We run a science museum and want a hands-on exhibit in the shape of a forklift truck. A visitor stands on its deck and lifts their own weight by hand, to learn how a lever, a linkage and a piston multiply force.

1. We need one machine this year.
2. Lever, linkage and pistons must work in plain view, and a visitor must be able to compare a long lever arm with a short one.
3. It lifts 150 kg by 300 mm, and holds 340 kg at rest at any height.
4. Full lift takes at most 20 strokes, with at most 170 N on the outer grip.
5. It sinks at 60 mm/s at most. With the stop pressed or the mains off it stays where it is, and staff can still bring the rider down.
6. Standing room is at least 1.2 by 1.4 m, and the step up at most 230 mm.
7. Rails on three sides take an outward push of 890 N at the top without staying bent. The body takes 300 N. The lever takes 500 N downward at the end of its stroke and 100 N sideways.
8. Children will put fingers and feet everywhere. Nothing may trap them.
9. It stands indoors in a bay of 5.0 by 1.7 m under 2.7 m, on a floor that isn't quite level. Mass is at most 750 kg.
10. Supply is 100 V, 100 W at most. It carries two signs that the rider can read while pumping, each with one of our 12-inch screens (VESA 100 mount).
11. The maker is a steel fabricator who builds one-off displays. His sheet press takes widths up to 1000 mm, and there is no money for moulds or dies.
12. Aim for 6 million yen, installed.

---

**What fifteen strokes have to do**

1. **Load.** I estimate deck, rails, carriage and signs at 200 kg. With a 150 kg rider and the rams' moving parts, the lift asks about 3,570 N. For strength I use 340 kg on the deck, at any height.

2. **Stroke.** The outer grip sits 945 mm from the pivot and swings 40 degrees, so the hand travels 660 mm. A 20 mm plunger moving 39.8 mm displaces 12.5 cm³. That raises the deck 20.3 mm, so 300 mm takes 15 strokes.

**Mast, rams and lever in one middle**

3. **A mast, not a scissor table.** Under a 230 mm step, a scissor with 1,400 mm arms has perhaps 80 mm between its pins. Lifting 350 kg from there needs 3.43 kN / tan 3.3° = 60 kN, and the piston is hidden. A forklift mast leaves the lever, the link and the rams' rods uncovered and keeps the force low.

4. **Two rams, not one.** A single central ram would stand where the lever's pedestal belongs. Two rams at 430 mm each side leave the middle free. Leaf chains over a wheel on each rod double their 150 mm travel.

5. **Pump by the floor, not at the lever.** A pump beside the lever's pivot would put about 2 kN into a post over a metre high. Instead, a link runs from the lever's tail to a 940 mm rocker, whose 68 mm arm pushes the plunger. The link carries only about 150 N, and the large force stays between the pump's cheeks. It also gives the museum its linkage.

**From hand to oil**

6. **Pressure and grip force.** Two 28 mm rods have 1,232 mm². Pressure is 2 × 3,570 / 1,232 / 0.95 = 6.1 MPa (61 bar), or 1,920 N on the plunger. With about 115 N of return spring, the mean grip force is 2,035 × 39.8 / 660 = 123 N. I estimate a peak near 150 N with pivot friction.

7. **Short arm.** A second grip at 232 mm needs four times the push. A clear recess in the rear pane leaves 100 mm for the hand on each side.

8. **Lever.** It is S355 tube, 40 × 60 × 2. A bar hidden in its grip end balances most of the link and rocker, so the lever still rises by itself, but gently. Pins are hardened and run in bronze bushes.

9. **End of stroke.** A rubber buffer under a cross bar, 335 mm behind the pivot, stops the lever. Leaning with 500 N puts 500 × 945 / 335 = 1.41 kN on that bar. Over its 1,095 mm span this gives about 55 MPa in 50 × 50 × 3 tube.

10. **Valves.** One milled aluminium block takes five bought cartridges: two checks, a relief valve at 80 bar, a normally open unloading valve and a normally closed lowering valve. Relief and unloading valves sit before the delivery check, so neither can let the deck down. The lowering valve passes 1.8 l/min, which is 49 mm/s at the deck, and has a manual override. A burst valve in each ram's port would shut only at 4 l/min, so a leaking hose could sink the deck at 2 × 66,700 / 616 = 217 mm/s. Each port therefore has a flow regulator of 1 l/min, free upward; with a hose off that allows 2 × 16,700 / 616 = 54 mm/s, to be tested. Each must pass between 0.9 and 1.1 l/min: below half the lowering valve's flow, the slower one would hang the whole deck on one ram, and above 1.1 the deck could sink faster than 60 mm/s.

**Carrying the rider**

11. **Deck.** Two 60 × 100 × 3 arms reach forward from the carriage. With 340 kg and about 140 kg of deck and rails, they see 480 × 9.81 × 815 / (2 × 24,000) = 80 MPa in S235; with the 340 kg all at the front edge, 136 MPa.

12. **Carriage.** The chains pull 950 mm behind the deck's middle. Rollers 800 mm apart turn that into 480 × 9.81 × 950 / 800 = 5.6 kN at each level, or 2.8 kN on each roller. They run on 6207 bearings in channel uprights. Acetal pads take side thrust.

13. **Treads.** In one piece the floor would need a sheet 1,320 mm wide, more than the press takes. Two butted aluminium plates of 1,320 × 775 × 3 meet over the middle joist. They are cut from stock chequer plate, since lugs pressed for this floor alone would need an embossing tool.

14. **Rail.** The deck's front is open, so the front post gets little help. If it took 890 N alone at 980 mm, a 32 × 3 tube would see 481 MPa and yield. I use 32 × 6 in S355: 890 × 980 / 2,726 = 320 MPa. The posts pass through both walls of the deck's edge and are welded to each.

**Keeping children out of the works**

15. A bellows closes the room under the deck, with safety edges outside it on all four sides. A touched edge stops lowering, while pumping still frees what it touched. Covers close the chain wheels, hoods the upper rollers, and clear panels the lever's slot and stop. The signs ride with the carriage, so the gap above the rear rail never closes.

**Body, wires and hoses**

16. **Body.** The price aim rules out a shaped shell. Stock tube, sawn and welded, carries flat acrylic panes that also show the rocker and pump. The mock wheel is clear acrylic too, since an opaque one would hide the near ram from the aisle. Walls are mostly 2 to 3 mm to hold the mass down.

17. **Electrics.** A switched inlet at the tail feeds an earth-leakage breaker and a 24 V, 100 W supply in a low cabinet. About 75 W is drawn. The stop button feeds both solenoid valves. When it opens, the pump's oil returns to the tank and the lowering valve stays shut. One cable hangs in a loop to the deck.

18. **Hoses.** DN6 hoses rated 225 bar run over the base's cross beams to the rams, at 100 mm bend radius.

**How the pieces are made**

- Frames: sawn tube, drilled in jigs, welded, then painted.
- Feet, lugs and forks: laser-cut plate. Pin holes are reamed after welding.
- Side rails: one bent tube each. Arches: rolled square tube.
- Rams, rollers, pins and pump: turned. Rods are ground and chromed; the plunger is hardened and ground.
- Panes: laser-cut acrylic, with 8 mm holes for M5 or 4.8 mm screws.
- Grips and chain covers: nylon powder printing, which needs no mould.
- Bought: bearings, bushes, chains, seals, cartridges, hoses, bellows, safety edges, screens, switches and supply.

**Order of assembly and service**

1. Level the base on its six feet. Slide the plinth onto its tongues and bolt it as it lies on the floor.
2. Bolt on the mast, lower the platform, with its rails and panes, into the channels, then lay the treads. This takes about 4.3 m of height, so it can't be done in the 2.7 m bay; how the joined machine gets there must be worked out.
3. Fit rams and chains, and even the chains at their threaded anchors.
4. Fit rocker, pump, tank, fulcrum, lever and link.
5. Fit signs, mast head and overhead guard, shimming the guard at the mast.
6. Fit cabinet and cables. Fill, bleed and test. Body panes and wheel go on last.

For service, slide pads adjust through the hollow axles, the rams have bleed screws, and the tank has a sight glass.

**Check against the brief**

| Need | Verdict |
|---|---|
| One machine, no moulds or dies | Met; the treads are stock aluminium chequer plate, which needs no embossing tool |
| Working parts in view, two arms | Two arms: met. View: missed in part, since the carriage uprights hide much of the rams, and a pane post hides part of the near one from the aisle; the rider's view past the uprights is to be checked; uprights and post must move, or the museum must still agree |
| 150 kg by 300 mm | Met on paper: 3,570 N of 4,100 N at 70 bar |
| 340 kg at rest | Deck arms 80 to 136 of 235 MPa, chain-wheel yokes up to 213 of 355 MPa, rams 88 bar; to be tested. In S235 the yokes' margin of 1.1 would be too thin under people, so they are S355: 355 / 213 = 1.7 |
| 20 strokes, 170 N | 15 strokes, met; about 150 N, to be tested |
| Sinking, stop, mains off | 49 mm/s with sound hoses, met; 54 mm/s with a hose off, met on paper, the regulators to be tested; creep, and the staff's reach to the override inside the body, to be tested |
| Standing room, step | 1.33 × 1.57 m of floor, with the lever above 0.77 m of it, and 205 mm; step met, room only if the museum counts that part, which it must still say |
| 890 N on rail | Post 320 MPa of 355 if alone, about 234 when shared; whole rail to be tested |
| 300 N on body | Pane post about 140 MPa; base wall about 208 of 235; the 5 mm pane between posts 1.2 m apart is still to be calculated, and may need a lower rib; all to be tested |
| 500 N and 100 N on lever | Stop bar about 55 MPa; the rest of the load path and the sideways push to be tested |
| No traps | Open: a child can reach link and rocker over the 890 mm body panes, so a clear cover must be added; the gap under the outer grip at full lift is too small for a head and must grow. To be tested with finger probes |
| Bay, height | 4.52 × 1.46 × 2.40 m; met. The feet can raise the base only 6 mm more, so the floor's slope must be measured first |
| Mass | 580 kg first estimate, about 660 kg summed by piece; met, to be weighed |
| Supply, screens | 75 W, VESA 100; met. Signs 1.37 and 1.67 m above the treads; reading them while pumping is to be tried on a mock-up |
| Price | Not costed, so quotes must be summed against the 6 million yen before release; stock tube, flat panes and bought valves serve it |

Trade-offs, the first still open:

- The lever stays on the frame while the deck rises. At full lift the grip ends its stroke only 355 mm above the treads, so the rider bends. Only about 290 mm stay free under the grip, less than ISO 13854's 300 mm for a head. The swing must end higher, for which five strokes are in hand.
- A front rail corner sways about 20 mm under the full push, and the rail's margin is only about 1.5.
- The rear rail is about 100 mm lower than the side rails.
- Some 10 to 12 mm plates are welded to 2 mm walls, so the welder must hold the arc on the plate.

design.py (build123d, millimetres) builds the pieces and their assembly, and ends with product, the parts list, where each made piece names the folder of its shop programs. Its other words: bodies: what moves as one, the first standing still; joins: how the copies of a body hold; joints: a tree, each at 0 in the pose drawn; stops: copies that meet at the end of a range; loops: pins that close a linkage; couples: gears, screws, belts and cables; followers: pushed along until they touch; springs: their two ends; cables: drawn only; order: each copy with the way it comes from, and how far; show: about six seconds of the product at work; slings: cloth or cord fast to two bodies; in_place: wound, tied or threaded where it sits; carries: the load of its use; yearly: how many are made in a year; spec: the ratings, loads, sizes and flows of such a product; drives: what moves each axis; tools: tool points with their payload. Part 1 of 5:

FILE: design.py
"""Forklift exhibit: a visitor on the deck pumps the red lever, and linkage, pistons and chains lift the deck."""

import math

from build123d import *


def box(w, h, wall):
    """A stock hollow section."""
    return {"type": "box", "w": w, "h": h, "wall": wall, "r": 2 * wall}


def pipe(d, wall):
    return {"type": "tube", "d": d, "wall": wall}


def flat(w, h):
    return {"type": "rect", "w": w, "h": h}


def sin(degrees):
    return math.sin(math.radians(degrees))


def cos(degrees):
    return math.cos(math.radians(degrees))


def tan(degrees):
    return math.tan(math.radians(degrees))


def corners(x, y):
    return [(x, y), (-x, y), (-x, -y), (x, -y)]


SIDES = (1, -1)  # aisle side, wall side
RIGHT, LEFT, BACK, FRONT, UP, DOWN = (1, 0, 0), (-1, 0, 0), (0, 1, 0), (0, -1, 0), (0, 0, 1), (0, 0, -1)
STANDING, HANGING = (Align.CENTER, Align.CENTER, Align.MIN), (Align.CENTER, Align.CENTER, Align.MAX)
CLEAR = {3: 3.4, 4: 4.5, 5: 5.5, 6: 6.6, 6.3: 7.5, 8: 9, 10: 11, 12: 13, 16: 17.5}  # clearance holes
PILOT = {2.9: 2.3, 4.8: 3.8, 6.3: 5}  # pilot holes for tapping screws in thin walls
RIVET_NUT = {4: (6, 10), 5: (7, 12), 6: (9, 14)}  # flush rivet nuts for thin walls: hole, length
POINT = 0.3  # length of a drill's point, in diameters
PORT, PORT_PITCH, PORT_CORE, PORT_THREAD, PORT_DEPTH = 13.16, 1.337, 11.8, 12.5, 16  # oil ports, G1/4 to ISO 228
WIDE_HOLE, THICK_WASHER = {10: 17, 12: 18}, {10: (10.5, 28, 4), 12: (13, 35, 5)}  # where two weldments meet; washers to DIN 6340

# Base and plinth
WIDTH = 1400
BASE_TUBE = box(100, 50, 2.5)
BASE_FRONT, BASE_REAR, BASE_TOP = -125, 2900, 60
BASE_X, BASE_Z = (WIDTH - BASE_TUBE["w"]) / 2, BASE_TOP - BASE_TUBE["h"] / 2
BEAM_LENGTH = WIDTH - 2 * BASE_TUBE["w"]
FRONT_BEAM_Y, REST_BEAM_Y = 75, 780
BEAM_TUBE, CABINET_BEAMS_Y = box(BASE_TUBE["w"], BASE_TUBE["h"], 2), (1660, 2170)
PAD_T, FOOT_T = 12, 10
PAD_TOP, FOOT_TOP = BASE_TOP + PAD_T, BASE_TOP + PAD_T + FOOT_T
FOOT_PLATE, FOOT_HOLES = (60, 140), [(0, 50), (0, -50)]
LUG, LUG_REACH, LUGS_Y = (160, 50), 45, (-50, 880, 2740)  # the levelling feet's lugs lie across both webs of the base side
PLINTH_TUBE, SOLE_BAR = box(80, 80, 2), flat(80, 5)
PLINTH_FRONT, PLINTH_REAR, SOLE_FRONT = -1580, BASE_FRONT - PAD_T, -1615
PLINTH_Z, PLINTH_TOP = SOLE_BAR["h"] + PLINTH_TUBE["h"] / 2, SOLE_BAR["h"] + PLINTH_TUBE["h"]
LEG_FRONT = PLINTH_FRONT + PLINTH_TUBE["w"]
PLINTH_WIDTH = 2 * BASE_X + PLINTH_TUBE["w"]
SOLE_WIDTH = 1420
SOLE_X = (SOLE_WIDTH - SOLE_BAR["w"]) / 2
SIDE_SOLE_FRONT = SOLE_FRONT + SOLE_BAR["w"]
BUFFER_D, BUFFER_H, BUFFERS_Y = 30, 15, (-1400, -250)
REST_BUFFER_SHIFT = -30  # the rocker's buffer stands beside the beam's front web
TONGUE, TONGUE_BOLTS_Y, LEG_GAP = (260, 70), (-175, -365), 5  # the plinth slides onto two tongues, and is clamped as it lies on the floor
WELL_X, WELL_REAR = BASE_X - PLINTH_TUBE["w"] / 2, FRONT_BEAM_Y - BASE_TUBE["w"] / 2

# Deck
DECK_FRONT, DECK_REAR, DECK_TOP = -1585, 35, 200
DECK_TUBE = box(60, 100, 2)
ARM_TUBE, JOIST_TUBE, JOIST_PITCH, JOISTS = box(60, 100, 3), box(40, 40, 2), 250, 5
DECK_BOTTOM, DECK_Z, DECK_X = DECK_TOP - DECK_TUBE["h"], DECK_TOP - DECK_TUBE["h"] / 2, (WIDTH - DECK_TUBE["w"]) / 2
FRONT_EDGE_Y, REAR_EDGE_Y = DECK_FRONT + DECK_TUBE["w"] / 2, DECK_REAR - DECK_TUBE["w"] / 2
CARRIAGE_X, CARRIAGE_TOP = 430, 1055
ARM_FRONT, ARM_INNER, ARM_OUTER = DECK_FRONT + DECK_TUBE["w"], CARRIAGE_X - ARM_TUBE["w"] / 2, CARRIAGE_X + ARM_TUBE["w"] / 2
FASCIA_T, FASCIA_SCREWS_Y = 1.5, [-230 - 315 * k for k in range(5)]
TREAD = (1320, 775, 3)  # two butted halves, to suit the turret's sheet width
TREAD_COUNT = (20, 12)
TREAD_PITCH = (TREAD[0] / TREAD_COUNT[0], 64.5)
TREAD_GRIDS = [((s * TREAD_PITCH[0] / 4, s * TREAD_PITCH[1] / 4), s * 45) for s in SIDES]  # two interleaved grids of lugs: middle and angle
TREAD_LUG, TREAD_LUG_H = (21, 7), 1.5
TREAD_SINK, TREAD_SCREWS_Y = (8.96, 5.3), [4.5 * k * TREAD_PITCH[1] for k in (-1, 0, 1)]  # for ISO 10642 M4
EDGE_STRIP, STRIP_X, STRIPS_Y = (14, 10), WIDTH / 2 - 15, (DECK_FRONT + 15, DECK_REAR - 11)  # safety edges all round under the deck

# Bellows that close the room under the deck; they fold into the plinth's well
SKIRT_GAP, SKIRT_CORNER, PLEAT, PLEATS, PLEAT_SKIN = 40, 135, 35, 8, 4  # 560 of cloth for 377 at full lift
SKIRT_X, SKIRT_FRONT, SKIRT_REAR = WELL_X - SKIRT_GAP, LEG_FRONT + SKIRT_GAP, WELL_REAR - SKIRT_GAP
SKIRT_TAB, SKIRT_TAB_HOLE, SKIRT_Z, SKIRT_FOOT = (40, 105, 5), 90, 20, (60, 2)
SKIRT_TOP, SKIRT_TOP_Y, SKIRT_NOTCH = (1330, 1562, 1.5), -769, 44
SKIRT_SCREWS_X, SKIRT_SCREWS_Y, SKIRT_SIDE_X, SKIRT_ENDS_Y = (250, -250), (-1200, -780, -360), 652, (-1540, 0)

# Rails
RAIL, REAR_RAIL, MID_POST, RAIL_BEND = pipe(32, 6), pipe(28, 2), pipe(22, 3), 60  # the free front posts take a visitor's push
RAIL_X, RAIL_SPAN, RAIL_Z, REAR_RAIL_Z = 680, 1560, 1180, 1085
RAIL_R, REAR_RAIL_R, DECK_MIDDLE = RAIL["d"] / 2, REAR_RAIL["d"] / 2, -RAIL_SPAN / 2
TREADS_Y = [DECK_MIDDLE + s * TREAD[1] / 2 for s in SIDES]
# The posts pass through the deck's edge and are welded to both its walls. Each hole: across the tube, along it, diameter
RAIL_SOCKET, MID_SOCKET = RAIL["d"] + 0.1, MID_POST["d"] + 0.1  # for drawn tube to EN 10305
SOCKETS = {"deck side": [(DECK_X - RAIL_X, y - FRONT_EDGE_Y, d) for y, d in ((-RAIL_SPAN, RAIL_SOCKET), (DECK_MIDDLE, MID_SOCKET), (0, RAIL_SOCKET))],
           "deck front": [(-RAIL_SPAN - FRONT_EDGE_Y, DECK_X + s * RAIL_X, RAIL_SOCKET) for s in SIDES],
           "deck corner": [(-REAR_EDGE_Y, RAIL_X - ARM_OUTER, RAIL_SOCKET)]}
LEVER_GAP = 290  # the lever's way through the rear rail, with 100 for a hand on each side of the near grip
NICHE_W, NICHE_FLOOR, NICHE_REAR, NICHE_SLOT = 270, 520, 185, (90, 610)  # a clear recess closes that way; slot: width, bottom
SHUTTER_W, SHUTTER_Z = 160, (300, 985)  # covers the slot under the lever at every height of the deck
COPE_LAND, MID_COPE_LAND = 11, 13  # a coped tube ends this far short of the axis that it meets
RAIL_PANE_T, PANE_T, PANE_GAP, PANE_HOLE, PANE_WASHER = 6, 5, 10, 8, (5.3, 15, 1)  # wide holes take up welding and warmth
TAB, TAB_HOLE = (36, 42, 5), 28
PANE_FACE, REAR_PANE_TOP = TAB[2] / 2 + RAIL_PANE_T, REAR_RAIL_Z - REAR_RAIL_R - PANE_GAP
DECK_BUTTON_AT, DECK_BUTTON = (520, 775), (22, 35)  # the rider's lowering button
# A tab's root along the pane and above the floor, and the way it points (0 is up).
SIDE_TABS = [(75, DECK_TOP, 0), (700, DECK_TOP, 0), (75, RAIL_Z - RAIL_R, 180), (700, RAIL_Z - RAIL_R, 180),
             (MID_POST["d"] / 2, 690, -90), (RAIL_SPAN / 2 - RAIL_R, 690, 90)]
REAR_TABS = [(s * x, z, s * turn) for s in SIDES for x, z, turn in
             [(120, DECK_TOP, 0), (600, DECK_TOP, 0), (200, REAR_RAIL_Z - REAR_RAIL_R, 180), (600, REAR_RAIL_Z - REAR_RAIL_R, 180), (RAIL_X - RAIL_R, 690, 90)]]
NOTICE, NOTICES_AT = (170, 160), [(475, 885), (-238, 865)]  # on the rear pane, and hung from the carriage bar
RULES_PLATE, RULES_AT, NOTICE_T = (210, 297), (-530, 445), 2

# Mast and carriage
MAST = {"type": "channel", "w": 120, "h": 100, "wall": 6}
MAST_X, MAST_Y = 615, 105
MAST_TOP = 2400
MAST_FRONT, MAST_REAR, MAST_OUTER = MAST_Y - MAST["w"] / 2, MAST_Y + MAST["w"] / 2, MAST_X + MAST["h"] / 2
MAST_PAD_T, MAST_FOOT_T = 20, 12
MAST_Z = BASE_TOP + MAST_PAD_T + MAST_FOOT_T
MAST_FOOT_X, MAST_FOOT_Y = (-112, 70), (-43, 122)  # about the upright's middle; the deck passes with a finger's room
MAST_FOOT_HOLES = [(-84, -15), (-84, 50), (-30, 95), (35, 95)]
HEAD_CHANNEL, HEAD_Z, HEAD_BOLTS_X = {"type": "channel", "w": 100, "h": 40, "wall": 4}, MAST_TOP - 50, (588, 632)
MAST_PLUG, MAST_PLUG_X, MAST_PLUGS_Z = (10, 5, 14), 632, (1290, 1775)  # in the threads for lifting eyes, beside the roller track: thread, length, head
LIFT = 300
CARRIAGE_Y = DECK_REAR + ARM_TUBE["h"] / 2
CARRIAGE_BAR_Y, CARRIAGE_BAR_Z = 66, 1025
STAY_X, STAY_T, STAY_NECK = LEVER_GAP / 2 + 15, 12, 24  # through the rear rail, the stay takes a push on the side rail
BEARING, BEARING_FIT = (35, 72, 17), 0.02  # 6207: tight in the wheel, sliding on the axle
WHEEL_W, WHEEL_SHOULDER_D, RING_GROOVE = 30, 65, (75, 2.65)  # rollers and chain wheels; groove for DIN 472
WHEEL_SHOULDER = (WHEEL_W - BEARING[2]) / 2
ROLLER_PLAY, ROLLER_X = 1.5, 595
HOOD, HOOD_T, HOOD_X = (102, 60, 67), 2, 588  # over and under each upper roller: width, half height, reach
ROLLER_D = MAST["w"] - 2 * MAST["wall"] - ROLLER_PLAY
AXLES = [(MAST_Y + ROLLER_PLAY / 2, 170), (MAST_Y - ROLLER_PLAY / 2, 970)]  # the lower rollers bear on the rear flanges, the upper on the front
AXLE_D, AXLE_START, AXLE_LENGTH, AXLE_HOLE = 42, 394, 231, 42.2
AXLE_SHOULDER = ROLLER_X + WHEEL_SHOULDER - AXLE_START
AXLE_TAP = (16, 14, 42)  # thread, core, thread depth; the core runs through, for the keys of thrust screw and lock screw
AXLE_BORE = (18, 120)  # from the inner end
BIG_GROOVE, PIN_GROOVE = (33, 1.6), (19, 1.3)  # for DIN 471 circlips, 35 and 20
THRUST_PLAY = 0.3  # set and locked from the axle's inner end, with the carriage in the mast
THRUST_PAD, THRUST_POINT, THRUST_LENGTH, LOCK_LENGTH = (40, 14), (12, 7), 50, 10  # 0.9 MPa on the web with the payload at the rail
THRUST_FACE = MAST_OUTER - MAST["wall"] - THRUST_PLAY
THRUST_TIP = THRUST_FACE - THRUST_PAD[1] + THRUST_POINT[1]
MAST_STOP, MAST_STOP_LENGTH, MAST_STOP_X, MAST_STOP_BOLT, MAST_STOP_TAP = flat(30, 50), 70, 620, 13, (10, 8.5, 18, 24)
MAST_STOP_Z = AXLES[0][1] + LIFT + (ROLLER_D + MAST_STOP["h"]) / 2
SENSOR_X, SENSOR_Y, SENSOR_LENGTH = 580, 129, 55
SENSORS_Z = (AXLES[0][1], AXLES[0][1] + LIFT)
STATION, STATION_AT, BUTTON_PITCH = (70, 140, 70), (570, MAST_REAR, 1290), 60
STATION_SCREW, STATION_CABLE, TERMINALS, TERMINALS_Y = 82, (18, 16), (56, 12, 20), -34
JUNCTION, JUNCTION_AT, JUNCTION_SCREWS = (80, 64, 30), Vector(ARM_INNER, 100, 420), [(15, 22), (-15, -22)]  # on the carriage
JUNCTION_GLANDS = [(-23, 1), (0, -1), (-23, -1), (0, 1), (23, 1)]  # button, safety edge, trailing cable, two monitors
JUNCTION_CABLE, TIE_Z, MONITOR_LEADS_Z = 12, 450, 813
LEAD_D, LEAD_LANES = 6, {gland: 348 + 12 * gland for gland in range(2, 6)}
HOSE_D, HOSE_BEND, HOSE_LANE = 12, 100, 200  # EN 857 1SC DN6, 225 bar, least bend radius 75
HOSE_SADDLE, LOOM_SADDLE, CLIP, SADDLE_SCREW = (12.4, 12.2), (44, 6.2), (12.4, 6.2), 10  # room inside
SADDLES = [(HOSE_LANE, HOSE_SADDLE), (-HOSE_LANE, HOSE_SADDLE), (sum(LEAD_LANES.values()) / len(LEAD_LANES), LOOM_SADDLE)]
SADDLE_SCREWS_X = [x + s * (room[0] / 2 + SADDLE_SCREW) for x, room in SADDLES for s in SIDES]
CLIPS_Z, FLANGE_CLIP_X = (400, 700, 1050), 578

# Rams and chains
RAM_Y, RAM_TUBE, BARREL_TOP, ROD_D = 230, pipe(70, 5), 555, 28
RAM_FLANGE, RAM_HOLES = 116, corners(42, 42)
RAM_FOOT_H, RAM_SPIGOT, RAM_POCKET, RAM_PORT_Z, SPOT_FACE = 50, (59.7, 8), (24, 42), 25, (24, 2.5)
RAM_PORT_Y = RAM_TUBE["d"] / 2 - SPOT_FACE[1]
RAM_BORE = RAM_TUBE["d"] - 2 * RAM_TUBE["wall"]
BARREL_Z = FOOT_TOP + RAM_FOOT_H
BARREL_LENGTH = BARREL_TOP - BARREL_Z
GLAND_THREAD, GLAND_SEAT, GLAND_REACH, GLAND_FLANGE = (64, 2, 20), 60.6, 50, 15  # M64 x 2
GLAND_RELIEF, BARREL_RELIEF = (61, 4), (64.5, 22, 5)
O_RING, O_RING_GROOVE, O_RING_DEPTH = (55, 3), (55.8, 3.6), 42  # squeezed 20%, and clear of the thread on its way in
SEAL_WALL, SEAL_H, SEAL_GROOVE, ROD_WIPER_D, PUMP_WIPER_D, WIPER_H = 4, 5.8, 6.3, 35, 26, 4
GLAND_SEAL_Z, SPANNER_HOLE = -2, (6, 8, 26)  # pin spanner: diameter, depth, radius
BLEED_R, BLEED_TAP, BLEED_WASHER = 23, (6, 5, 12), (6.2, 10, 1)  # bleed screw: radius; thread, core, thread depth; washer
PISTON, PISTON_VENT = (59.4, 25), (5, 24)
PISTON_Z = BARREL_Z + RAM_SPIGOT[1]
ROD_Z, ROD_TAP = PISTON_Z + PISTON[1], (12, 10.2, 28, 35)
ROD_SPIGOT, SPIGOT_HOLE, ROD_FLATS = (17.8, 7), 18, (24, 20, 10)  # spanner flats: across, length, below the shoulder
STOP_TUBE, STOP_SCREW_Z, REGULATOR = pipe(42, 6), 45, (19, 60)
STOP_LENGTH = BARREL_TOP - GLAND_REACH - LIFT / 2 - ROD_Z
YOKE_TUBE, YOKE_LENGTH, YOKE_Z, SHEAVE_Z = box(80, 180, 8), 60, 750, 850
COVER, COVER_WALL, COVER_TOP, COVER_SCREWS = (100, 140, 160), 2, 3, [(0, 18), (0, -18)]  # over the chain wheel
SPACER_BORE = BEARING[0] + 0.2
SPACER_LENGTH = (YOKE_TUBE["w"] - 2 * YOKE_TUBE["wall"] - BEARING[2]) / 2 - 0.5
CHAIN_R, CHAIN_PITCH, CHAIN_H, CHAIN_LINKS, CHAIN_GROOVE, SHEAVE_D = 60, 12.7, 12, 30, 22, 130
ANCHOR_Z, ANCHOR_T, ANCHOR_W, ANCHOR_EDGE, ANCHOR_EYE = 400, 15, 48, 21, 65
GUSSET_H, GUSSET_GAP, GUSSET_T = 80, 36, 4
BRACKET_Z, BRACKET_Y = ANCHOR_Z - LIFT / 2, DECK_REAR + ARM_TUBE["h"]

# Lever, link and rocker
FRAME_TUBE = box(50, 50, 2)
PEDESTAL_X, PEDESTAL_LEGS_Y, PEDESTAL_TOP, PEDESTAL_RAILS_Z = 55, (220, 420), 725, (255, 690)
PEDESTAL_Y = sum(PEDESTAL_LEGS_Y) / 2
PEDESTAL_GAP = PEDESTAL_LEGS_Y[1] - PEDESTAL_LEGS_Y[0] - FRAME_TUBE["w"]
PIVOT, LEVER_SLOPE = Vector(0, 260, 1063), 27.5
LEVER_SWING = 40
POST_TUBE, POST_FOOT, POST_HOLES = box(60, 40, 3), (116, 100, 12), corners(44, 36)
POST_Z, POST_DROP, CHEEK_DROP = PEDESTAL_TOP + POST_FOOT[2], 70, 130
LEVER_TUBE, LEVER_FRONT, LEVER_TAIL, TAIL_GAP = box(40, 60, 2), 1020, 800, 55
FAR_GRIP, FAR_GRIP_AT = (90, 100, 190), 850
NEAR_GRIP, NEAR_GRIP_AT = (68, 88, 125), 170
GRIP_PLAY, COLLAR = 1.2, (66, 86, 15)
BALANCE, BALANCE_LENGTH = flat(35, 50), 200  # offsets most of the link and rocker, so the lever rises gently
FORK_T, FORK_R, FORK_LAP = 6, 25, 70
PIN_D, PIN_HEAD, BUSH, BUSH_FLANGE, BOSS_D, END_PLAY = 20, (28, 4), (24, 16), (28, 2), 40, 1.2
BUSH_FIT, PIN_RELIEF_R = 0.045, 1
CIRCLIP_PLAY, PIN_SHIM = 1.2, (20.1, 28, 1)  # the shim is chosen to suit each welded fork
WIDE_FORK, NARROW_FORK = POST_TUBE["w"], LEVER_TUBE["w"]
LONG_BOSS, SHORT_BOSS = (fork - 2 * BUSH_FLANGE[1] - END_PLAY for fork in (WIDE_FORK, NARROW_FORK))
BOSS_HOLE = BOSS_D + 0.2
LINK_TUBE, LINK_LENGTH, LINK_END, LINK_LEAN = box(30, 60, 2), 500, 30, 24
TAIL_PIN = PIVOT + Vector(0, cos(LEVER_SLOPE), -sin(LEVER_SLOPE)) * LEVER_TAIL
ROCKER_PIN = TAIL_PIN - Vector(0, sin(LINK_LEAN), cos(LINK_LEAN)) * LINK_LENGTH
ROCKER_TUBE, ROCKER_FRONT, HORN_LENGTH = box(40, 40, 2), 700, 160
ROCKER_PIVOT, ROCKER_REAR = Vector(0, 1700, 130), 1540
ROCKER_Z = BASE_TOP + BUFFER_H + ROCKER_TUBE["h"] / 2
PUMP_ARM, PUMP_ARM_DIP = 68, 17  # the arm swings as far above level as it starts below
PUMP_STROKE = 2 * PUMP_ARM * sin(PUMP_ARM_DIP)
PUMP_ROLLER = ROCKER_PIVOT - Vector(0, cos(PUMP_ARM_DIP), sin(PUMP_ARM_DIP)) * PUMP_ARM

# Pump, valves and tank
PUMP_Y, BLOCK_Z, BLOCK, BLOCK_HOLES, SHELF_HOLE = 1633, 352, (120, 140, 70), corners(50, 58), 52
PLUNGER_D, PLUNGER_LENGTH, PLUNGER_CAP, SPRING_PILOT, PUMP_SEAL_WALL = 20, 167, (38, 10), (29, 5), 3
PLUNGER_Z, PLUNGER_ROOT = PUMP_ROLLER.Z + BOSS_D / 2, PLUNGER_CAP[1] + SPRING_PILOT[1]
PUMP_HEX, PUMP_D, PUMP_LENGTH, PUMP_BORE, PUMP_SEAL_Z = (41, 30), 38, 100, 93, 12
PUMP_THREAD, PUMP_RELIEF, PUMP_THROAT, PUMP_WASHER = (24, 1.5, 14), (21.7, 3), 10, (24.3, 32, 2)  # M24 x 1.5
PUMP_Z = BLOCK_Z - PUMP_WASHER[2] - PUMP_LENGTH
PUMP_SPRING = {"wire": 3, "outer": 36, "active_coils": 9, "free_length": 140,
               "fitted_length": round(PUMP_Z + SPRING_PILOT[1] - PLUNGER_Z - PLUNGER_CAP[1], 2)}
LOW_GALLERY, HIGH_GALLERY, VALVE_X, VALVE_Y = 26, 44, 32, 38
GALLERY_D = {LOW_GALLERY: 8.5, HIGH_GALLERY: 7.5}
CAVITY, CAVITY_NOSE, NOSE_DRILL = (20, 1.5, 17, 31), (13, 39), (12.8, 45)  # cartridge cavity: thread, pitch, thread depth, depth; reamed nose
CAVITY_MOUTH, NOSE_MOUTH, LEAD_IN = 22.8, 15, 30  # cones that seat the mouth's O-ring and lead the nose's seal in
PUMP_SOCKET = (15, 18)  # thread depth, depth
# A cartridge's side opens into a high gallery, and its nose into a low one. Relief and unloading valve lie between pump and
# delivery check, so only the lowering valve can let the deck down.
CHECKS = [(VALVE_X, 0), (-VALVE_X, 0)]  # suction, delivery
RELIEF_AT, UNLOADING_AT, LOWERING_AT = (VALVE_X, -VALVE_Y), (VALVE_X, VALVE_Y), (-VALVE_X, VALVE_Y)
CARTRIDGES = [*CHECKS, RELIEF_AT, UNLOADING_AT, LOWERING_AT]
CARTRIDGE_THREAD, RELIEF_HEAD, VALVE_COIL = 14, (20, 35), (36, 62)
# Cross drillings: mouth, the way it faces, depth. The first three take hoses, the others plugs.
GALLERIES = [((-VALVE_X, -BLOCK[1] / 2, HIGH_GALLERY), FRONT, BLOCK[1] / 2 + VALVE_Y - 6),  # right ram, delivery check, lowering valve
             ((-BLOCK[0] / 2, -VALVE_Y, HIGH_GALLERY), LEFT, BLOCK[0] / 2 - VALVE_X + 5),  # left ram
             ((VALVE_X, BLOCK[1] / 2, LOW_GALLERY), BACK, BLOCK[1] / 2 + VALVE_Y),  # tank, unloading valve, suction check, relief valve
             ((BLOCK[0] / 2, 0, HIGH_GALLERY), RIGHT, BLOCK[0] / 2 + 6),  # suction check to pump
             ((-BLOCK[0] / 2, 0, LOW_GALLERY), LEFT, BLOCK[0] / 2),  # pump to delivery check
             ((BLOCK[0] / 2, VALVE_Y, LOW_GALLERY), RIGHT, BLOCK[0] / 2 + VALVE_X),  # lowering valve to tank
             ((VALVE_X, -BLOCK[1] / 2, HIGH_GALLERY), FRONT, BLOCK[1] / 2 + VALVE_Y - 6)]  # pump to relief and unloading valve
PLUG_REACH, HOSE_END, CHEEK_WINDOW = 10, 34, (220, 56)
TANK, TANK_LENGTH, TANK_END_T, TANK_AT = pipe(200, 3), 90, 10, Vector(535, 2180, 300)
TANK_STEM_Y, TANK_OUTLET, TANK_SIGHT = 2205, (0, -70), (45, -10)
SIGHT_PORT = (33.25, 30.75, 2.309)  # G1 to ISO 228: thread, core, pitch
FILLER = (24, 30)
TRAY, TRAY_T, TRAY_Z = (460, CABINET_BEAMS_Y[0] - REST_BEAM_Y - BASE_TUBE["w"], 25), 1.5, 25

# Overhead guard, body panes and wheel
GUARD_X, KNEE_Z, GUARD_LEAN, PILLAR_RAKE = 625, 960, 12, 22
FRONT_PILLAR_Y, REAR_PILLAR_Y = 485, 2560
ROOF_Z, SLATS, ROOF_OVERHANG = 2350, 5, 50
HALF_TUBE, GUARD_RISE = FRAME_TUBE["w"] / 2, ROOF_Z - KNEE_Z
ROOF_X, ROOF_FRONT = GUARD_X - GUARD_RISE * tan(GUARD_LEAN), FRONT_PILLAR_Y + GUARD_RISE * tan(PILLAR_RAKE)
ROOF_LENGTH = REAR_PILLAR_Y - ROOF_FRONT + 2 * ROOF_OVERHANG
FRONT_PILLAR_LENGTH, REAR_PILLAR_LENGTH = GUARD_RISE * math.hypot(1, tan(GUARD_LEAN), tan(PILLAR_RAKE)), GUARD_RISE / cos(GUARD_LEAN)
ARCH_Y, ARCH_R, ARCH_Z = 1070, 550, KNEE_Z - HALF_TUBE
ARCH_SHIM_T = 3  # chosen from 0 to 6 to suit the welded guard
ARCH_FLANGE_Y = MAST_REAR + ARCH_SHIM_T
ARCH_REACH = ARCH_Y - ARCH_FLANGE_Y - FOOT_T
ARCH_FLANGE, ARCH_FLANGE_Z, ARCH_BOLTS_Z = (64, 180), 880, (815, 870)
KNEE_BAR_Z, BACK_BAR_Z = 915, 1280
STOP_BAR_TUBE, STOP_ARM = box(50, 50, 3), 335
STOP_WAY = Vector(0, -sin(LEVER_SWING - LEVER_SLOPE), cos(LEVER_SWING - LEVER_SLOPE))  # square to the lever at the end of its stroke
STOP_SEAT = PIVOT + Vector(0, STOP_WAY.Z, -STOP_WAY.Y) * STOP_ARM + STOP_WAY * (LEVER_TUBE["h"] / 2 + BUFFER_H)
STOP_BAR_AT = STOP_SEAT + STOP_WAY * HALF_TUBE
SHROUD_REACH, SHROUD_GAP, SHROUD_ROOF, SHROUD_SCREWS = 100, LEVER_TUBE["w"] + 8, (110, 210), [(42, 0), (-42, 0)]  # clear guard round the stop
SHROUD_ROOF_AT, SHROUD_TOP = (0, -15), LEVER_TUBE["h"] / 2 + BUFFER_H + STOP_BAR_TUBE["h"]
PANE_POST, PANE_POST_X, PANE_POSTS_Y, TAIL_POST_Y = box(30, 30, 2), 677, (250, 975, 2176), 2875
POST_PAD = (84, 40, 10)  # carries a lean on the post into both webs of the base side
PANE_POST_Z = BASE_TOP + POST_PAD[2]
BODY_PANE_Z, BODY_PANE_TOP, TAIL_R = 65, 890, 400
TAIL_TOP, PANE_SCREWS_Z = BODY_PANE_TOP - TAIL_R, (115, 440, 840)
BODY_PANE_X, BODY_PANE_FRONT, BODY_PANE_REAR = PANE_POST_X + PANE_POST["w"] / 2, MAST_FRONT + 25, TAIL_POST_Y + PANE_POST["w"] / 2
TAIL_SCREWS_Z = (145, 410)
TAIL_POST_TOP, TAIL_PAD_Y = sum(TAIL_SCREWS_Z) - PANE_POST_Z, BODY_PANE_REAR - POST_PAD[1] / 2  # the pad ends at the tail pane
PANE_RIB = (60, PANE_POSTS_Y[2] - PANE_POSTS_Y[1] - PANE_POST["w"] - 4, 10)  # stiffens the top edge over the long span
BODY_PANE_HOLES = [(y, z) for y in PANE_POSTS_Y for z in PANE_SCREWS_Z] + [(TAIL_POST_Y, z) for z in PANE_SCREWS_Z[:2]]
TAIL_PANE_HOLES = [(s * PANE_POST_X, z) for s in SIDES for z in TAIL_SCREWS_Z]
TYRE_D, TYRE_T, TYRE_NOTCHES, TYRE_NOTCH, HUB_Y, HUB_Z = 760, 15, 28, (80, 14), 480, 385
RIM, HUB_BOLT_R = (420, 340, 10), 115
RIM_SCREWS = [(0, s * (RIM[0] + RIM[1]) / 4) for s in SIDES]
HUB_BOLTS = [(HUB_BOLT_R, 0), (0, HUB_BOLT_R), (-HUB_BOLT_R, 0), (0, -HUB_BOLT_R)]
HUB_PLATE_R, HUB_PLATE_T, HUB_LEG, HUB_SPACER, HUB_SPACER_LENGTH = 140, 8, (200, 370), pipe(20, 5), 15
TYRE_X = WIDTH / 2 + HUB_PLATE_T + HUB_SPACER_LENGTH

# Signs
SIGN, SIGN_R, SIGNS_Z, SIGN_RIM, SIGN_BACK_T, SIGN_FACE_T = (870, 290), 25, (1570, 1870), flat(2, 50), 2, 5
# The signs ride on the carriage, so the rear rail stays 325 below them. Two stays on the upper axles run in the channels' mouths.
SIGN_STAY, SIGN_STAY_Z, STAY_CABLE_HOLE = box(20, 100, 2), (900, 1805), 28
SIGN_STAY_X, SIGN_STAY_Y = HOOD_X - SIGN_STAY["w"] / 2, AXLES[1][0]
SIGN_BAR, SIGN_BAR_LENGTH, SIGN_BARS_Z = box(40, 40, 2), 2 * SIGN_STAY_X - SIGN_STAY["w"], (1445, 1770)
GROMMET, GROMMET_X = (10, 16, 22), 425  # the monitor's cable leaves the bar here: bore, hole, flange
SIGN_POST, SIGN_POST_X = box(40, 80, 2), 300
SIGN_BAR_FRONT, SIGN_BOTTOM = SIGN_STAY_Y - SIGN_STAY["h"] / 2 + SIGN_STAY["r"], SIGNS_Z[0] - SIGN[1] / 2
SIGN_BAR_Y = SIGN_BAR_FRONT + SIGN_BAR["w"] / 2
SIGN_Y, SIGN_POST_LENGTH = SIGN_BAR_FRONT - SIGN_POST["h"], SIGNS_Z[1] - SIGNS_Z[0] + SIGN[1]
PILLAR_Z = 122
SIGN_HOLES = corners(SIGN_POST_X, PILLAR_Z)
SCREEN, SCREEN_AT = (236, 176), (283, -10)
MONITOR, VESA_HOLES, MONITOR_PLUG, MONITOR_PLUG_REACH = (260, 200, 50), corners(50, 50), (85, -20), 20  # VESA 100
RIM_GAP = 0.5  # the rim's welded seam

# Cabinet
CABINET, CABINET_X, CABINET_FRONT = (296, 990, 200), 508, 1160
CABINET_T, CABINET_BEND, CABINET_LIP, CABINET_END_T = 2, 2, 30, 4
CABINET_Y = CABINET_FRONT + CABINET[1] / 2
CABINET_BOLTS_X, CABINET_BOLT_SHIFT = (-90, 50), -32
CABINET_BOLTS = [(x, y + CABINET_BOLT_SHIFT - CABINET_Y) for y in CABINET_BEAMS_Y for x in CABINET_BOLTS_X]
LID_SCREWS = [(s * (CABINET[0] / 2 - 18), y) for s in SIDES for y in (-460, 0, 460)]
GLANDS_X, GLAND_Z = [28 * k - 70 for k in range(6)], 70
BOARD, BOARD_Y, BOARD_LIFT, STANDOFF_D = (224, 90, 1.6), -340, 10, 4.2
BOARD_HOLES = [*corners(102, 39), *corners(42, 39), (0, -39)]
BOARD_R, HEADER_Y, HEADER_H, SUPPLY_HEADER = 2, -26, 12, (-84, 30)
DIN_RAIL_Y, DIN_RAIL_LENGTH, DIN_SCREWS = -150, 200, [(-88, 0), (88, 0)]  # 35 mm top-hat rail
SUPPLY, SUPPLY_X, BREAKER, BREAKER_X = (70, 90, 55), -35, (36, 85, 70), 30
INLET_CUT, INLET_SCREW, INLET_DEPTH, INLET_WALL = (48, 28), 20, 30, 3  # IEC C14 inlet
INLET_BOX, INLET_PAD, INLET_BOX_SCREWS = (70, 70, 60), (110, 50, 8), [(46, 0), (-46, 0)]  # at the tail, where cord and switch are reached from outside
INLET_X, INLET_Y, INLET_Z, INLET_NOTCH = 398, BODY_PANE_REAR - 2, BASE_TOP + INLET_PAD[2] + INLET_BOX[1] / 2, 66
EARTH_AT, LID_STUD = [(-70, 200), (0, 200)], (0, 330)  # the inlet's earth, and both ends of the lid's bond
EARTH_WASHER, EARTH_LUG = (4.3, 8, 0.5), (10, 0.8, 9)  # lug: reach, thickness, height of its barrel
CLINCH_HOLE = 6.4
FLOOR_HOLES = {CLEAR[6.3]: CABINET_BOLTS, 4: EARTH_AT, PILOT[4.8]: [(x, y + DIN_RAIL_Y) for x, y in DIN_SCREWS],
               STANDOFF_D: [(x, y + BOARD_Y) for x, y in BOARD_HOLES]}


# ---------------------------------------------------------------- helpers


def facing(point, way, up=None):
    """A place whose z points along way, and whose y is as near to up as it can be."""
    way = Vector(way).normalized()
    up = Vector(up if up is not None else BACK if abs(way.Z) > 0.9 else UP)
    return Location(Plane(origin=point, x_dir=up.cross(way), z_dir=way))


def section(stock):
    """The outline of a stock section."""
    with BuildSketch() as sketch:
        if stock["type"] == "box":
            RectangleRounded(stock["w"], stock["h"], stock["r"])
            RectangleRounded(stock["w"] - 2 * stock["wall"], stock["h"] - 2 * stock["wall"], stock["r"] - stock["wall"], mode=Mode.SUBTRACT)
        elif stock["type"] == "tube":
            Circle(stock["d"] / 2)
            Circle(stock["d"] / 2 - stock["wall"], mode=Mode.SUBTRACT)
        elif stock["type"] == "channel":
            Rectangle(stock["w"], stock["h"], align=(Align.CENTER, Align.MIN))
            with Locations((0, stock["wall"])):
                Rectangle(stock["w"] - 2 * stock["wall"], stock["h"], align=(Align.CENTER, Align.MIN), mode=Mode.SUBTRACT)
        else:
            Rectangle(stock["w"], stock["h"])
    return sketch.sketch


def sawn(stock, length, start=(0, 0), end=(0, 0)):
    """A length of stock along z; each end has its mitre and bevel."""
    spare = 100
    with BuildPart() as part:
        extrude(Pos(0, 0, -spare) * section(stock), amount=length + 2 * spare)
        split(bisect_by=Plane((0, 0, 0), z_dir=(-tan(start[0]), -tan(start[1]), 1)), keep=Keep.TOP)
        split(bisect_by=Plane((0, 0, length), z_dir=(-tan(end[0]), -tan(end[1]), 1)), keep=Keep.BOTTOM)
    return part.part


def cut_angles(place, normal):
    """Mitre and bevel that lay a tube's end on a plane with this normal."""
    plane, normal = Plane(place), Vector(normal)
    return tuple(math.degrees(math.atan(-normal.dot(axis) / normal.dot(plane.z_dir))) for axis in (plane.x_dir, plane.y_dir))


def half_section(outside, bore=()):
    """The face to revolve about z, from two rising lists of (diameter, z)."""
    bore = bore or [(0, outside[0][1]), (0, outside[-1][1])]
    with BuildSketch(Plane.XZ) as sketch:
        Polygon(*[(d / 2, z) for d, z in [*outside, *reversed(bore)]], align=None)
    return sketch.sketch


def band(inner, outer, z, height):
    """The face that revolves into a ring or a groove."""
    return half_section([(outer, z), (outer, z + height)], [(inner, z), (inner, z + height)])


def drilling(d, depth, thread=0, thread_depth=0):
    """The room of a blind hole below z = 0, with the drill's point and its thread."""
    steps = [(d, -thread_depth), (thread, -thread_depth), (thread, 0)] if thread else [(d, 0)]
    with BuildPart() as part:
        revolve(half_section([(d, -depth), *steps], [(0, -depth - POINT * d), (0, 0)]), Axis.Z)
    return part.part


def plate(size, thickness, holes=(), d=0, radius=5, centre=(0, 0)):
    """A rectangular plate with round corners and a set of like holes."""
    with BuildPart() as part:
        with BuildSketch():
            with Locations(centre):
                RectangleRounded(size[0], size[1], radius)
            if holes:
                with Locations(*holes):
                    Circle(d / 2, mode=Mode.SUBTRACT)
        extrude(amount=thickness)
    return part.part


def tab_holes(tabs):
    return [(u - TAB_HOLE * sin(turn), z + TAB_HOLE * cos(turn)) for u, z, turn in tabs]


def lean_normal(side):
    return Vector(cos(GUARD_LEAN), 0, side * sin(GUARD_LEAN))


def guard_gap(z):
    """The clear width between the leaning pillars at a height."""
    return 2 * (GUARD_X - (z - KNEE_Z) * tan(GUARD_LEAN) - HALF_TUBE / cos(GUARD_LEAN))


def pillar_place(side, y, rake, length):
    """A leaning pillar; the one on the wall side is the same piece upside down."""
    way = Vector(-side * tan(GUARD_LEAN), tan(rake), 1)
    place = facing((side * GUARD_X, y, KNEE_Z), way, way.cross(lean_normal(side)))
    return place if side > 0 else place * Pos(0, 0, length) * Rot(180, 0, 0)


STOP_BAR_PLACE = facing(STOP_BAR_AT - Vector(guard_gap(STOP_BAR_AT.Z) / 2, 0, 0), RIGHT, STOP_WAY)
BACK_BAR_PLACE = facing((-guard_gap(BACK_BAR_Z) / 2, REAR_PILLAR_Y, BACK_BAR_Z), RIGHT)

# The cut list: stock, length, and the mitre and bevel at each end.
CUTS = {
    "base side": (BASE_TUBE, BASE_REAR - BASE_FRONT),
    "cross beam": (BEAM_TUBE, BEAM_LENGTH),
    "plinth leg": (PLINTH_TUBE, PLINTH_REAR - LEG_GAP - LEG_FRONT),
    "plinth front": (PLINTH_TUBE, PLINTH_WIDTH),
    "side sole": (SOLE_BAR, PLINTH_REAR - SIDE_SOLE_FRONT),
    "front sole": (SOLE_BAR, SOLE_WIDTH),
    "deck side": (DECK_TUBE, REAR_EDGE_Y - FRONT_EDGE_Y, (45, 0), (-45, 0)),
    "deck front": (DECK_TUBE, 2 * DECK_X, (45, 0), (-45, 0)),
    "deck corner": (DECK_TUBE, DECK_X - ARM_OUTER, (0, 0), (45, 0)),
    "deck rear": (DECK_TUBE, 2 * ARM_INNER),
    "deck arm": (ARM_TUBE, DECK_REAR - ARM_FRONT),
    "joist": (JOIST_TUBE, 2 * ARM_INNER),
    "middle post": (MID_POST, RAIL_Z - MID_COPE_LAND - DECK_BOTTOM),
    "rear rail": (REAR_RAIL, RAIL_X - COPE_LAND - LEVER_GAP / 2),
    "carriage upright": (ARM_TUBE, CARRIAGE_TOP - DECK_BOTTOM),
    "carriage bar": (FRAME_TUBE, ARM_INNER - LEVER_GAP / 2),
    "mast upright": (MAST, MAST_TOP - MAST_Z),
    "mast head": (HEAD_CHANNEL, 2 * MAST_OUTER),
    "mast stop": (MAST_STOP, MAST_STOP_LENGTH),
    "stop tube": (STOP_TUBE, STOP_LENGTH),
    "yoke": (YOKE_TUBE, YOKE_LENGTH),
    "pedestal leg": (FRAME_TUBE, PEDESTAL_TOP - FOOT_T - BASE_TOP),
    "pedestal rail": (FRAME_TUBE, PEDESTAL_GAP),
    "pedestal tie": (FRAME_TUBE, 2 * (PEDESTAL_X - HALF_TUBE)),
    "fulcrum post": (POST_TUBE, PIVOT.Z - POST_DROP - POST_Z),
    "lever": (LEVER_TUBE, LEVER_FRONT + LEVER_TAIL - TAIL_GAP),
    "balance weight": (BALANCE, BALANCE_LENGTH),
    "link": (LINK_TUBE, LINK_LENGTH + 2 * LINK_END),
    "rocker": (ROCKER_TUBE, ROCKER_REAR - ROCKER_FRONT),
    "tank shell": (TANK, TANK_LENGTH),
    "tank stem": (FRAME_TUBE, TANK_AT.Z - TANK["d"] / 2 - FOOT_TOP),
    "rear post": (FRAME_TUBE, KNEE_Z - FOOT_TOP),
    "front pillar": (FRAME_TUBE, FRONT_PILLAR_LENGTH, *[cut_angles(pillar_place(1, 0, PILLAR_RAKE, 0), UP)] * 2),
    "rear pillar": (FRAME_TUBE, REAR_PILLAR_LENGTH, *[cut_angles(pillar_place(1, 0, 0, 0), UP)] * 2),
    "stop bar": (STOP_BAR_TUBE, guard_gap(STOP_BAR_AT.Z), *[cut_angles(STOP_BAR_PLACE, lean_normal(-s)) for s in SIDES]),
    "back bar": (FRAME_TUBE, guard_gap(BACK_BAR_Z), *[cut_angles(BACK_BAR_PLACE, lean_normal(-s)) for s in SIDES]),
    "knee bar": (box(50, 80, 2), 2 * (GUARD_X - HALF_TUBE)),
    "roof rail": (FRAME_TUBE, ROOF_LENGTH),
    "roof slat": (FRAME_TUBE, 2 * (ROOF_X - HALF_TUBE)),
    "pane post": (PANE_POST, BODY_PANE_TOP - PANE_POST_Z),
    "tail post": (PANE_POST, TAIL_POST_TOP - PANE_POST_Z),
    "hub spacer": (HUB_SPACER, HUB_SPACER_LENGTH),
    "sign stay": (SIGN_STAY, SIGN_STAY_Z[1] - SIGN_STAY_Z[0]),
    "sign bar": (SIGN_BAR, SIGN_BAR_LENGTH),
    "sign post": (SIGN_POST, SIGN_POST_LENGTH),
}


def chamfered(d, z0, z1, edge):
    """A turned outline of one diameter with both ends chamfered; a negative edge suits a bore."""
    return [(d - 2 * edge, z0), (d, z0 + abs(edge)), (d, z1 - abs(edge)), (d - 2 * edge, z1)]


def pin_outline(d, grip, head):
    """A headed pin from z = 0 under its head, 0.04 under size, with room for a circlip past its grip."""
    end = grip + 6
    return [(head[0] - 2, -head[1]), (head[0], 1 - head[1]), (head[0], 0), (d - 0.04, 0), (d - 0.04, end - 1), (d - 2, end)]


# Turned outlines, as rising lists of (diameter, z)
WIDE_GRIP, NARROW_GRIP, SHEAVE_GRIP = (width + CIRCLIP_PLAY for width in (WIDE_FORK + 2 * FORK_T, NARROW_FORK + 2 * FORK_T, YOKE_TUBE["w"]))
PIVOT_PIN_OUTLINE = pin_outline(PIN_D, WIDE_GRIP, PIN_HEAD)
LINK_PIN_OUTLINE = pin_outline(PIN_D, NARROW_GRIP, PIN_HEAD)
SHEAVE_PIN_OUTLINE = pin_outline(BEARING[0], SHEAVE_GRIP, (AXLE_D, PIN_HEAD[1]))
AXLE_SEAT, WHEEL_SEAT = BEARING[0] - BEARING_FIT, BEARING[1] - BEARING_FIT
AXLE_OUTLINE = [(AXLE_D - 2, 0), (AXLE_D, 1), (AXLE_D, AXLE_SHOULDER), (AXLE_SEAT, AXLE_SHOULDER), (AXLE_SEAT, AXLE_LENGTH - 1), (BEARING[0] - 2, AXLE_LENGTH)]
WHEEL_BORE = [(WHEEL_SHOULDER_D, 0), (WHEEL_SHOULDER_D, WHEEL_SHOULDER), (WHEEL_SEAT, WHEEL_SHOULDER), (WHEEL_SEAT, WHEEL_W - 1), (BEARING[1] + 2, WHEEL_W)]
RAM_FOOT_OUTLINE = [(RAM_TUBE["d"], 0), (RAM_TUBE["d"], RAM_FOOT_H), (RAM_SPIGOT[0], RAM_FOOT_H),
                    (RAM_SPIGOT[0], RAM_FOOT_H + RAM_SPIGOT[1] - 1), (RAM_SPIGOT[0] - 2, RAM_FOOT_H + RAM_SPIGOT[1])]
BARREL_BORE = [(RAM_BORE, -BARREL_LENGTH), (RAM_BORE, -GLAND_REACH - 4), (GLAND_SEAT, -GLAND_REACH - 2), (GLAND_SEAT, -sum(BARREL_RELIEF[1:]) - 2),
               (GLAND_THREAD[0] - GLAND_THREAD[1], -sum(BARREL_RELIEF[1:])), (GLAND_THREAD[0] - GLAND_THREAD[1], 0)]
GLAND_OUTLINE = [(GLAND_SEAT - 2, -GLAND_REACH), (GLAND_SEAT - 0.1, 2 - GLAND_REACH), (GLAND_SEAT - 0.1, -GLAND_THREAD[2] - 1.5), (GLAND_THREAD[0], -GLAND_THREAD[2]),
                 (GLAND_THREAD[0], 0), (RAM_TUBE["d"], 0), (RAM_TUBE["d"], GLAND_FLANGE - 2), (RAM_TUBE["d"] - 4, GLAND_FLANGE)]
GLAND_BORE = [(ROD_D + 0.1, -GLAND_REACH), (ROD_D + 0.1, GLAND_FLANGE - WIPER_H), (ROD_WIPER_D, GLAND_FLANGE - WIPER_H), (ROD_WIPER_D, GLAND_FLANGE)]
ROD_LENGTH = YOKE_Z - ROD_Z
ROD_OUTLINE = [*chamfered(ROD_D, 0, ROD_LENGTH, 1.5), (ROD_SPIGOT[0], ROD_LENGTH), *chamfered(ROD_SPIGOT[0], 0, ROD_LENGTH + ROD_SPIGOT[1], 0.5)[2:]]

PLUNGER_OUTLINE = [(PLUNGER_CAP[0] - 2, 0), (PLUNGER_CAP[0], 1), PLUNGER_CAP, (SPRING_PILOT[0] + 1, PLUNGER_CAP[1]),
                   (SPRING_PILOT[0], PLUNGER_CAP[1] + 0.5), (SPRING_PILOT[0], PLUNGER_ROOT), (PLUNGER_D + 2, PLUNGER_ROOT),
                   (PLUNGER_D - 0.04, PLUNGER_ROOT + 1), (PLUNGER_D - 0.04, PLUNGER_LENGTH - 3), (PLUNGER_D - 2, PLUNGER_LENGTH)]
PUMP_NOSE = [(SPRING_PILOT[0], 0), SPRING_PILOT, (PUMP_D, SPRING_PILOT[1]), (PUMP_D, PUMP_LENGTH - PUMP_HEX[1])]
PUMP_SPIGOT = [(PUMP_THREAD[0], PUMP_LENGTH), (PUMP_THREAD[0], PUMP_LENGTH + PUMP_THREAD[2] - 1.2), (PUMP_THREAD[0] - 2.4, PUMP_LENGTH + PUMP_THREAD[2])]


# ---------------------------------------------------------------- base and plinth


def make_base_side():
    return sawn(*CUTS["base side"])


def make_cross_beam():
    return sawn(*CUTS["cross beam"])


def make_rest_beam():
    """The cross beam that carries the rocker's buffer and the saddles of hoses and cables."""
    with BuildPart() as part:
        add(make_cross_beam())
        with Locations(facing((REST_BUFFER_SHIFT, BASE_TUBE["h"] / 2, BEAM_LENGTH / 2), BACK)):
            Hole(RIVET_NUT[6][0] / 2, 2 * BEAM_TUBE["wall"])
        with Locations(*[facing((0, BASE_TUBE["h"] / 2, BEAM_LENGTH / 2 + x), BACK) for x in SADDLE_SCREWS_X]):
            Hole(PILOT[4.8] / 2, 2 * BEAM_TUBE["wall"])
    return part.part


def make_cabinet_beam():
    with BuildPart() as part:
        add(make_cross_beam())
        with Locations(*[facing((CABINET_BOLT_SHIFT, BASE_TUBE["h"] / 2, BEAM_LENGTH / 2 + CABINET_X + x), BACK) for x in CABINET_BOLTS_X]):
            Hole(PILOT[6.3] / 2, 2 * BEAM_TUBE["wall"])
    return part.part


def make_foot_pad():
    return plate(FOOT_PLATE, PAD_T, FOOT_HOLES, 10)


def make_foot_plate():
    return plate(FOOT_PLATE, FOOT_T, FOOT_HOLES, WIDE_HOLE[10])


def mast_plate(thickness, d):
    """Its nose ends flush with the upright's front flange, so that no ledge lies under the deck."""
    with BuildPart() as part:
        with BuildSketch() as outline:
            with Locations((MAST_FOOT_X[0], MAST_FOOT_Y[0])):
                Rectangle(MAST_FOOT_X[1] - MAST_FOOT_X[0], MAST_FOOT_Y[1] - MAST_FOOT_Y[0], align=Align.MIN)
            fillet(outline.vertices(), 5)
            Rectangle(MAST["h"], MAST["w"])
            with Locations(*MAST_FOOT_HOLES):
                Circle(d / 2, mode=Mode.SUBTRACT)
        extrude(amount=thickness)
    return part.part


def make_mast_pad():
    return mast_plate(MAST_PAD_T, 16)


def make_ram_pad():
    return plate((RAM_FLANGE, RAM_FLANGE), PAD_T, RAM_HOLES, 10)


def make_levelling_lug():
    return plate(LUG, PAD_T, [(0, 0)], 12, centre=((LUG[0] - LUG[1]) / 2, 0))


def make_post_pad():
    return plate(POST_PAD, POST_PAD[2], radius=2)


def make_plinth_leg():
    """The buffers' holes run right through, so it serves the other side upside down."""
    with BuildPart() as part:
        add(sawn(*CUTS["plinth leg"]))
        with Locations(*[facing((0, 0, y - LEG_FRONT), BACK) for y in BUFFERS_Y]):
            Hole(RIVET_NUT[6][0] / 2)
        with Locations(*[facing((PLINTH_TUBE["w"] / 2, 0, y - LEG_FRONT), RIGHT) for y in TONGUE_BOLTS_Y]):
            Hole(WIDE_HOLE[12] / 2, 2 * PLINTH_TUBE["wall"])
    return part.part


def make_plinth_front():
    return sawn(*CUTS["plinth front"])


def make_side_sole():
    return sawn(*CUTS["side sole"])


def make_front_sole():
    return sawn(*CUTS["front sole"])


def make_joint_plate():
    """Closes the base side and carries the plinth's tongue."""
    return plate((BASE_TUBE["w"], PLINTH_TUBE["h"]), PAD_T, radius=2)


def make_plinth_tongue():
    return plate(TONGUE, PAD_T, [(y - PLINTH_REAR, 0) for y in TONGUE_BOLTS_Y], 12, radius=4, centre=(-TONGUE[0] / 2, 0))


def make_skirt_tab():
    return plate(SKIRT_TAB, SKIRT_TAB[2], [(0, SKIRT_TAB_HOLE)], 5, radius=2, centre=(0, SKIRT_TAB[1] / 2))


def make_inlet_pad():
    return plate(INLET_PAD, INLET_PAD[2], INLET_BOX_SCREWS, 5)


# ---------------------------------------------------------------- deck and rails


def socketed(cut):
    with BuildPart() as part:
        add(sawn(*CUTS[cut]))
        for x, z, d in SOCKETS[cut]:
            with Locations(facing((x, 0, z), BACK)):
                Hole(d / 2)
    return part.part


def make_deck_side():
    with BuildPart() as part:
        add(socketed("deck side"))
        with Locations(*[facing((-DECK_TUBE["w"] / 2, 0, y - FRONT_EDGE_Y), LEFT) for y in FASCIA_SCREWS_Y]):
            Hole(PILOT[4.8] / 2, 2 * DECK_TUBE["wall"])
        with Locations(*[facing((DECK_X - SKIRT_SIDE_X, 0, y - FRONT_EDGE_Y), BACK) for y in SKIRT_SCREWS_Y]):
            Hole(PILOT[4.8] / 2)
    return part.part


def make_deck_front():
    with BuildPart() as part:
        add(socketed("deck front"))
        with Locations(*[facing((SKIRT_ENDS_Y[0] - FRONT_EDGE_Y, -DECK_TUBE["h"] / 2, DECK_X + x), FRONT) for x in SKIRT_SCREWS_X]):
            Hole(PILOT[4.8] / 2, 2 * DECK_TUBE["wall"])
    return part.part


def make_deck_corner():
    return socketed("deck corner")


def make_deck_rear():
    with BuildPart() as part:
        add(sawn(*CUTS["deck rear"]))
        with Locations(*[facing((SKIRT_ENDS_Y[1] - REAR_EDGE_Y, -DECK_TUBE["h"] / 2, ARM_INNER + x), FRONT) for x in SKIRT_SCREWS_X]):
            Hole(PILOT[4.8] / 2, 2 * DECK_TUBE["wall"])
    return part.part


def make_deck_arm():
    with BuildPart() as part:
        add(sawn(*CUTS["deck arm"]))
        with Locations(*[facing((0, ARM_TUBE["h"] / 2, middle + y - ARM_FRONT), BACK) for middle in TREADS_Y for y in TREAD_SCREWS_Y]):
            Hole(RIVET_NUT[4][0] / 2, 2 * ARM_TUBE["wall"])
    return part.part


def make_joist():
    return sawn(*CUTS["joist"])


def make_fascia():
    return plate((DECK_REAR - DECK_FRONT, DECK_TUBE["h"] - 2 * DECK_TUBE["r"]), FASCIA_T, [(y, 0) for y in FASCIA_SCREWS_Y], CLEAR[5],
                 radius=2, centre=((DECK_FRONT + DECK_REAR) / 2, 0))


def make_tread_plate():
    """Cut from stock chequer plate, flat below. The mill sets its pattern, so the lugs are drawn at an even pitch"""
    with BuildPart() as lug:
        Box(*[size + 2 * TREAD_LUG_H for size in TREAD_LUG], 2 * TREAD_LUG_H)
        chamfer(lug.edges().group_by(Axis.Z)[-1], TREAD_LUG_H)
        split(bisect_by=Plane.XY)
    places = [Pos(*middle) * spot * Rot(0, 0, angle) for middle, angle in TREAD_GRIDS for spot in GridLocations(*TREAD_PITCH, 1, TREAD_COUNT[1])]
    head, hole = TREAD_SINK
    with BuildPart() as sink:
        revolve(half_section([(hole, 0), (hole, TREAD[2] - (head - hole) / 2), (head, TREAD[2])]), Axis.Z)
    with BuildPart() as row:
        Box(TREAD_PITCH[0], *TREAD[1:], align=STANDING)
        with Locations((0, 0, TREAD[2])), Locations(*places):
            add(lug.part)
    with BuildPart() as part:
        with GridLocations(*TREAD_PITCH, TREAD_COUNT[0], 1):
            add(row.part, clean=False)
        with Locations(*[(s * CARRIAGE_X, y) for s in SIDES for y in TREAD_SCREWS_Y]):
            add(sink.part, clean=False, mode=Mode.SUBTRACT)
    return part.part


def make_side_rail():
    height = RAIL_Z - DECK_BOTTOM
    with BuildPart() as part:
        with BuildLine(Plane.YZ) as path:
            FilletPolyline((0, 0), (0, height), (RAIL_SPAN, height), (RAIL_SPAN, 0), radius=RAIL_BEND)
        sweep(section(RAIL), path.line)
    return part.part


def make_middle_post():
    with BuildPart() as part:
        add(sawn(*CUTS["middle post"]))
        with Locations(facing((0, 0, RAIL_Z - DECK_BOTTOM), BACK)):
            Hole(RAIL_R)
    return part.part


def make_rear_rail():
    with BuildPart() as part:
        add(sawn(*CUTS["rear rail"]))
        with Locations(facing((0, 0, RAIL_X - LEVER_GAP / 2), BACK)):
            Hole(RAIL_R)
    return part.part


def make_rail_stay():
    """Stands on the carriage bar and cradles the rear rail's free end; the rail's axis is at the origin."""
    foot, front, rear = CARRIAGE_BAR_Z + HALF_TUBE - REAR_RAIL_Z, CARRIAGE_BAR_Y - 20, CARRIAGE_BAR_Y + 20
    half = STAY_NECK / 2
    with BuildPart() as part:
        with BuildSketch():
            Polygon((0, -half), (front - 20, -half), (front, foot), (rear, foot), (rear, foot + 10), (front, half), (0, half), align=None)
            Circle(REAR_RAIL_R, mode=Mode.SUBTRACT)
        extrude(amount=STAY_T)
    return part.part


def make_pane_tab():
    with BuildPart() as part:
        with BuildSketch() as outline:
            Rectangle(*TAB[:2], align=(Align.CENTER, Align.MIN))
            fillet(outline.vertices().group_by(Axis.Y)[-1], 8)
        extrude(amount=TAB[2])
        with Locations((0, TAB_HOLE)):
            Hole(5 / 2)
    return part.part


def make_rail_pane():
    near, far = MID_POST["d"] / 2 + PANE_GAP, RAIL_SPAN / 2 - RAIL_R - PANE_GAP
    bottom, top = DECK_TOP + PANE_GAP, RAIL_Z - RAIL_R - PANE_GAP
    with BuildPart() as part:
        with BuildSketch() as outline:
            with Locations((near, bottom)):
                Rectangle(far - near, top - bottom, align=Align.MIN)
            fillet(outline.vertices().sort_by_distance((far, top, 0))[0], RAIL_BEND - RAIL_R - PANE_GAP)
            with Locations(*tab_holes(SIDE_TABS)):
                Circle(PANE_HOLE / 2, mode=Mode.SUBTRACT)
        extrude(amount=RAIL_PANE_T)
    return part.part


def make_rear_pane():
    bottom, top = DECK_TOP + PANE_GAP, REAR_PANE_TOP
    with BuildPart() as part:
        with BuildSketch():
            with Locations((0, (bottom + top) / 2)):
                RectangleRounded(2 * (RAIL_X - RAIL_R - PANE_GAP), top - bottom, 5)
            with Locations((0, top)):
                RectangleRounded(NICHE_W, 2 * (top - NICHE_FLOOR), 15, mode=Mode.SUBTRACT)
            with Locations(*tab_holes(REAR_TABS)):
                Circle(PANE_HOLE / 2, mode=Mode.SUBTRACT)
            with Locations(DECK_BUTTON_AT):
                Circle(DECK_BUTTON[0] / 2 + 0.2, mode=Mode.SUBTRACT)
        extrude(amount=RAIL_PANE_T)
    return part.part
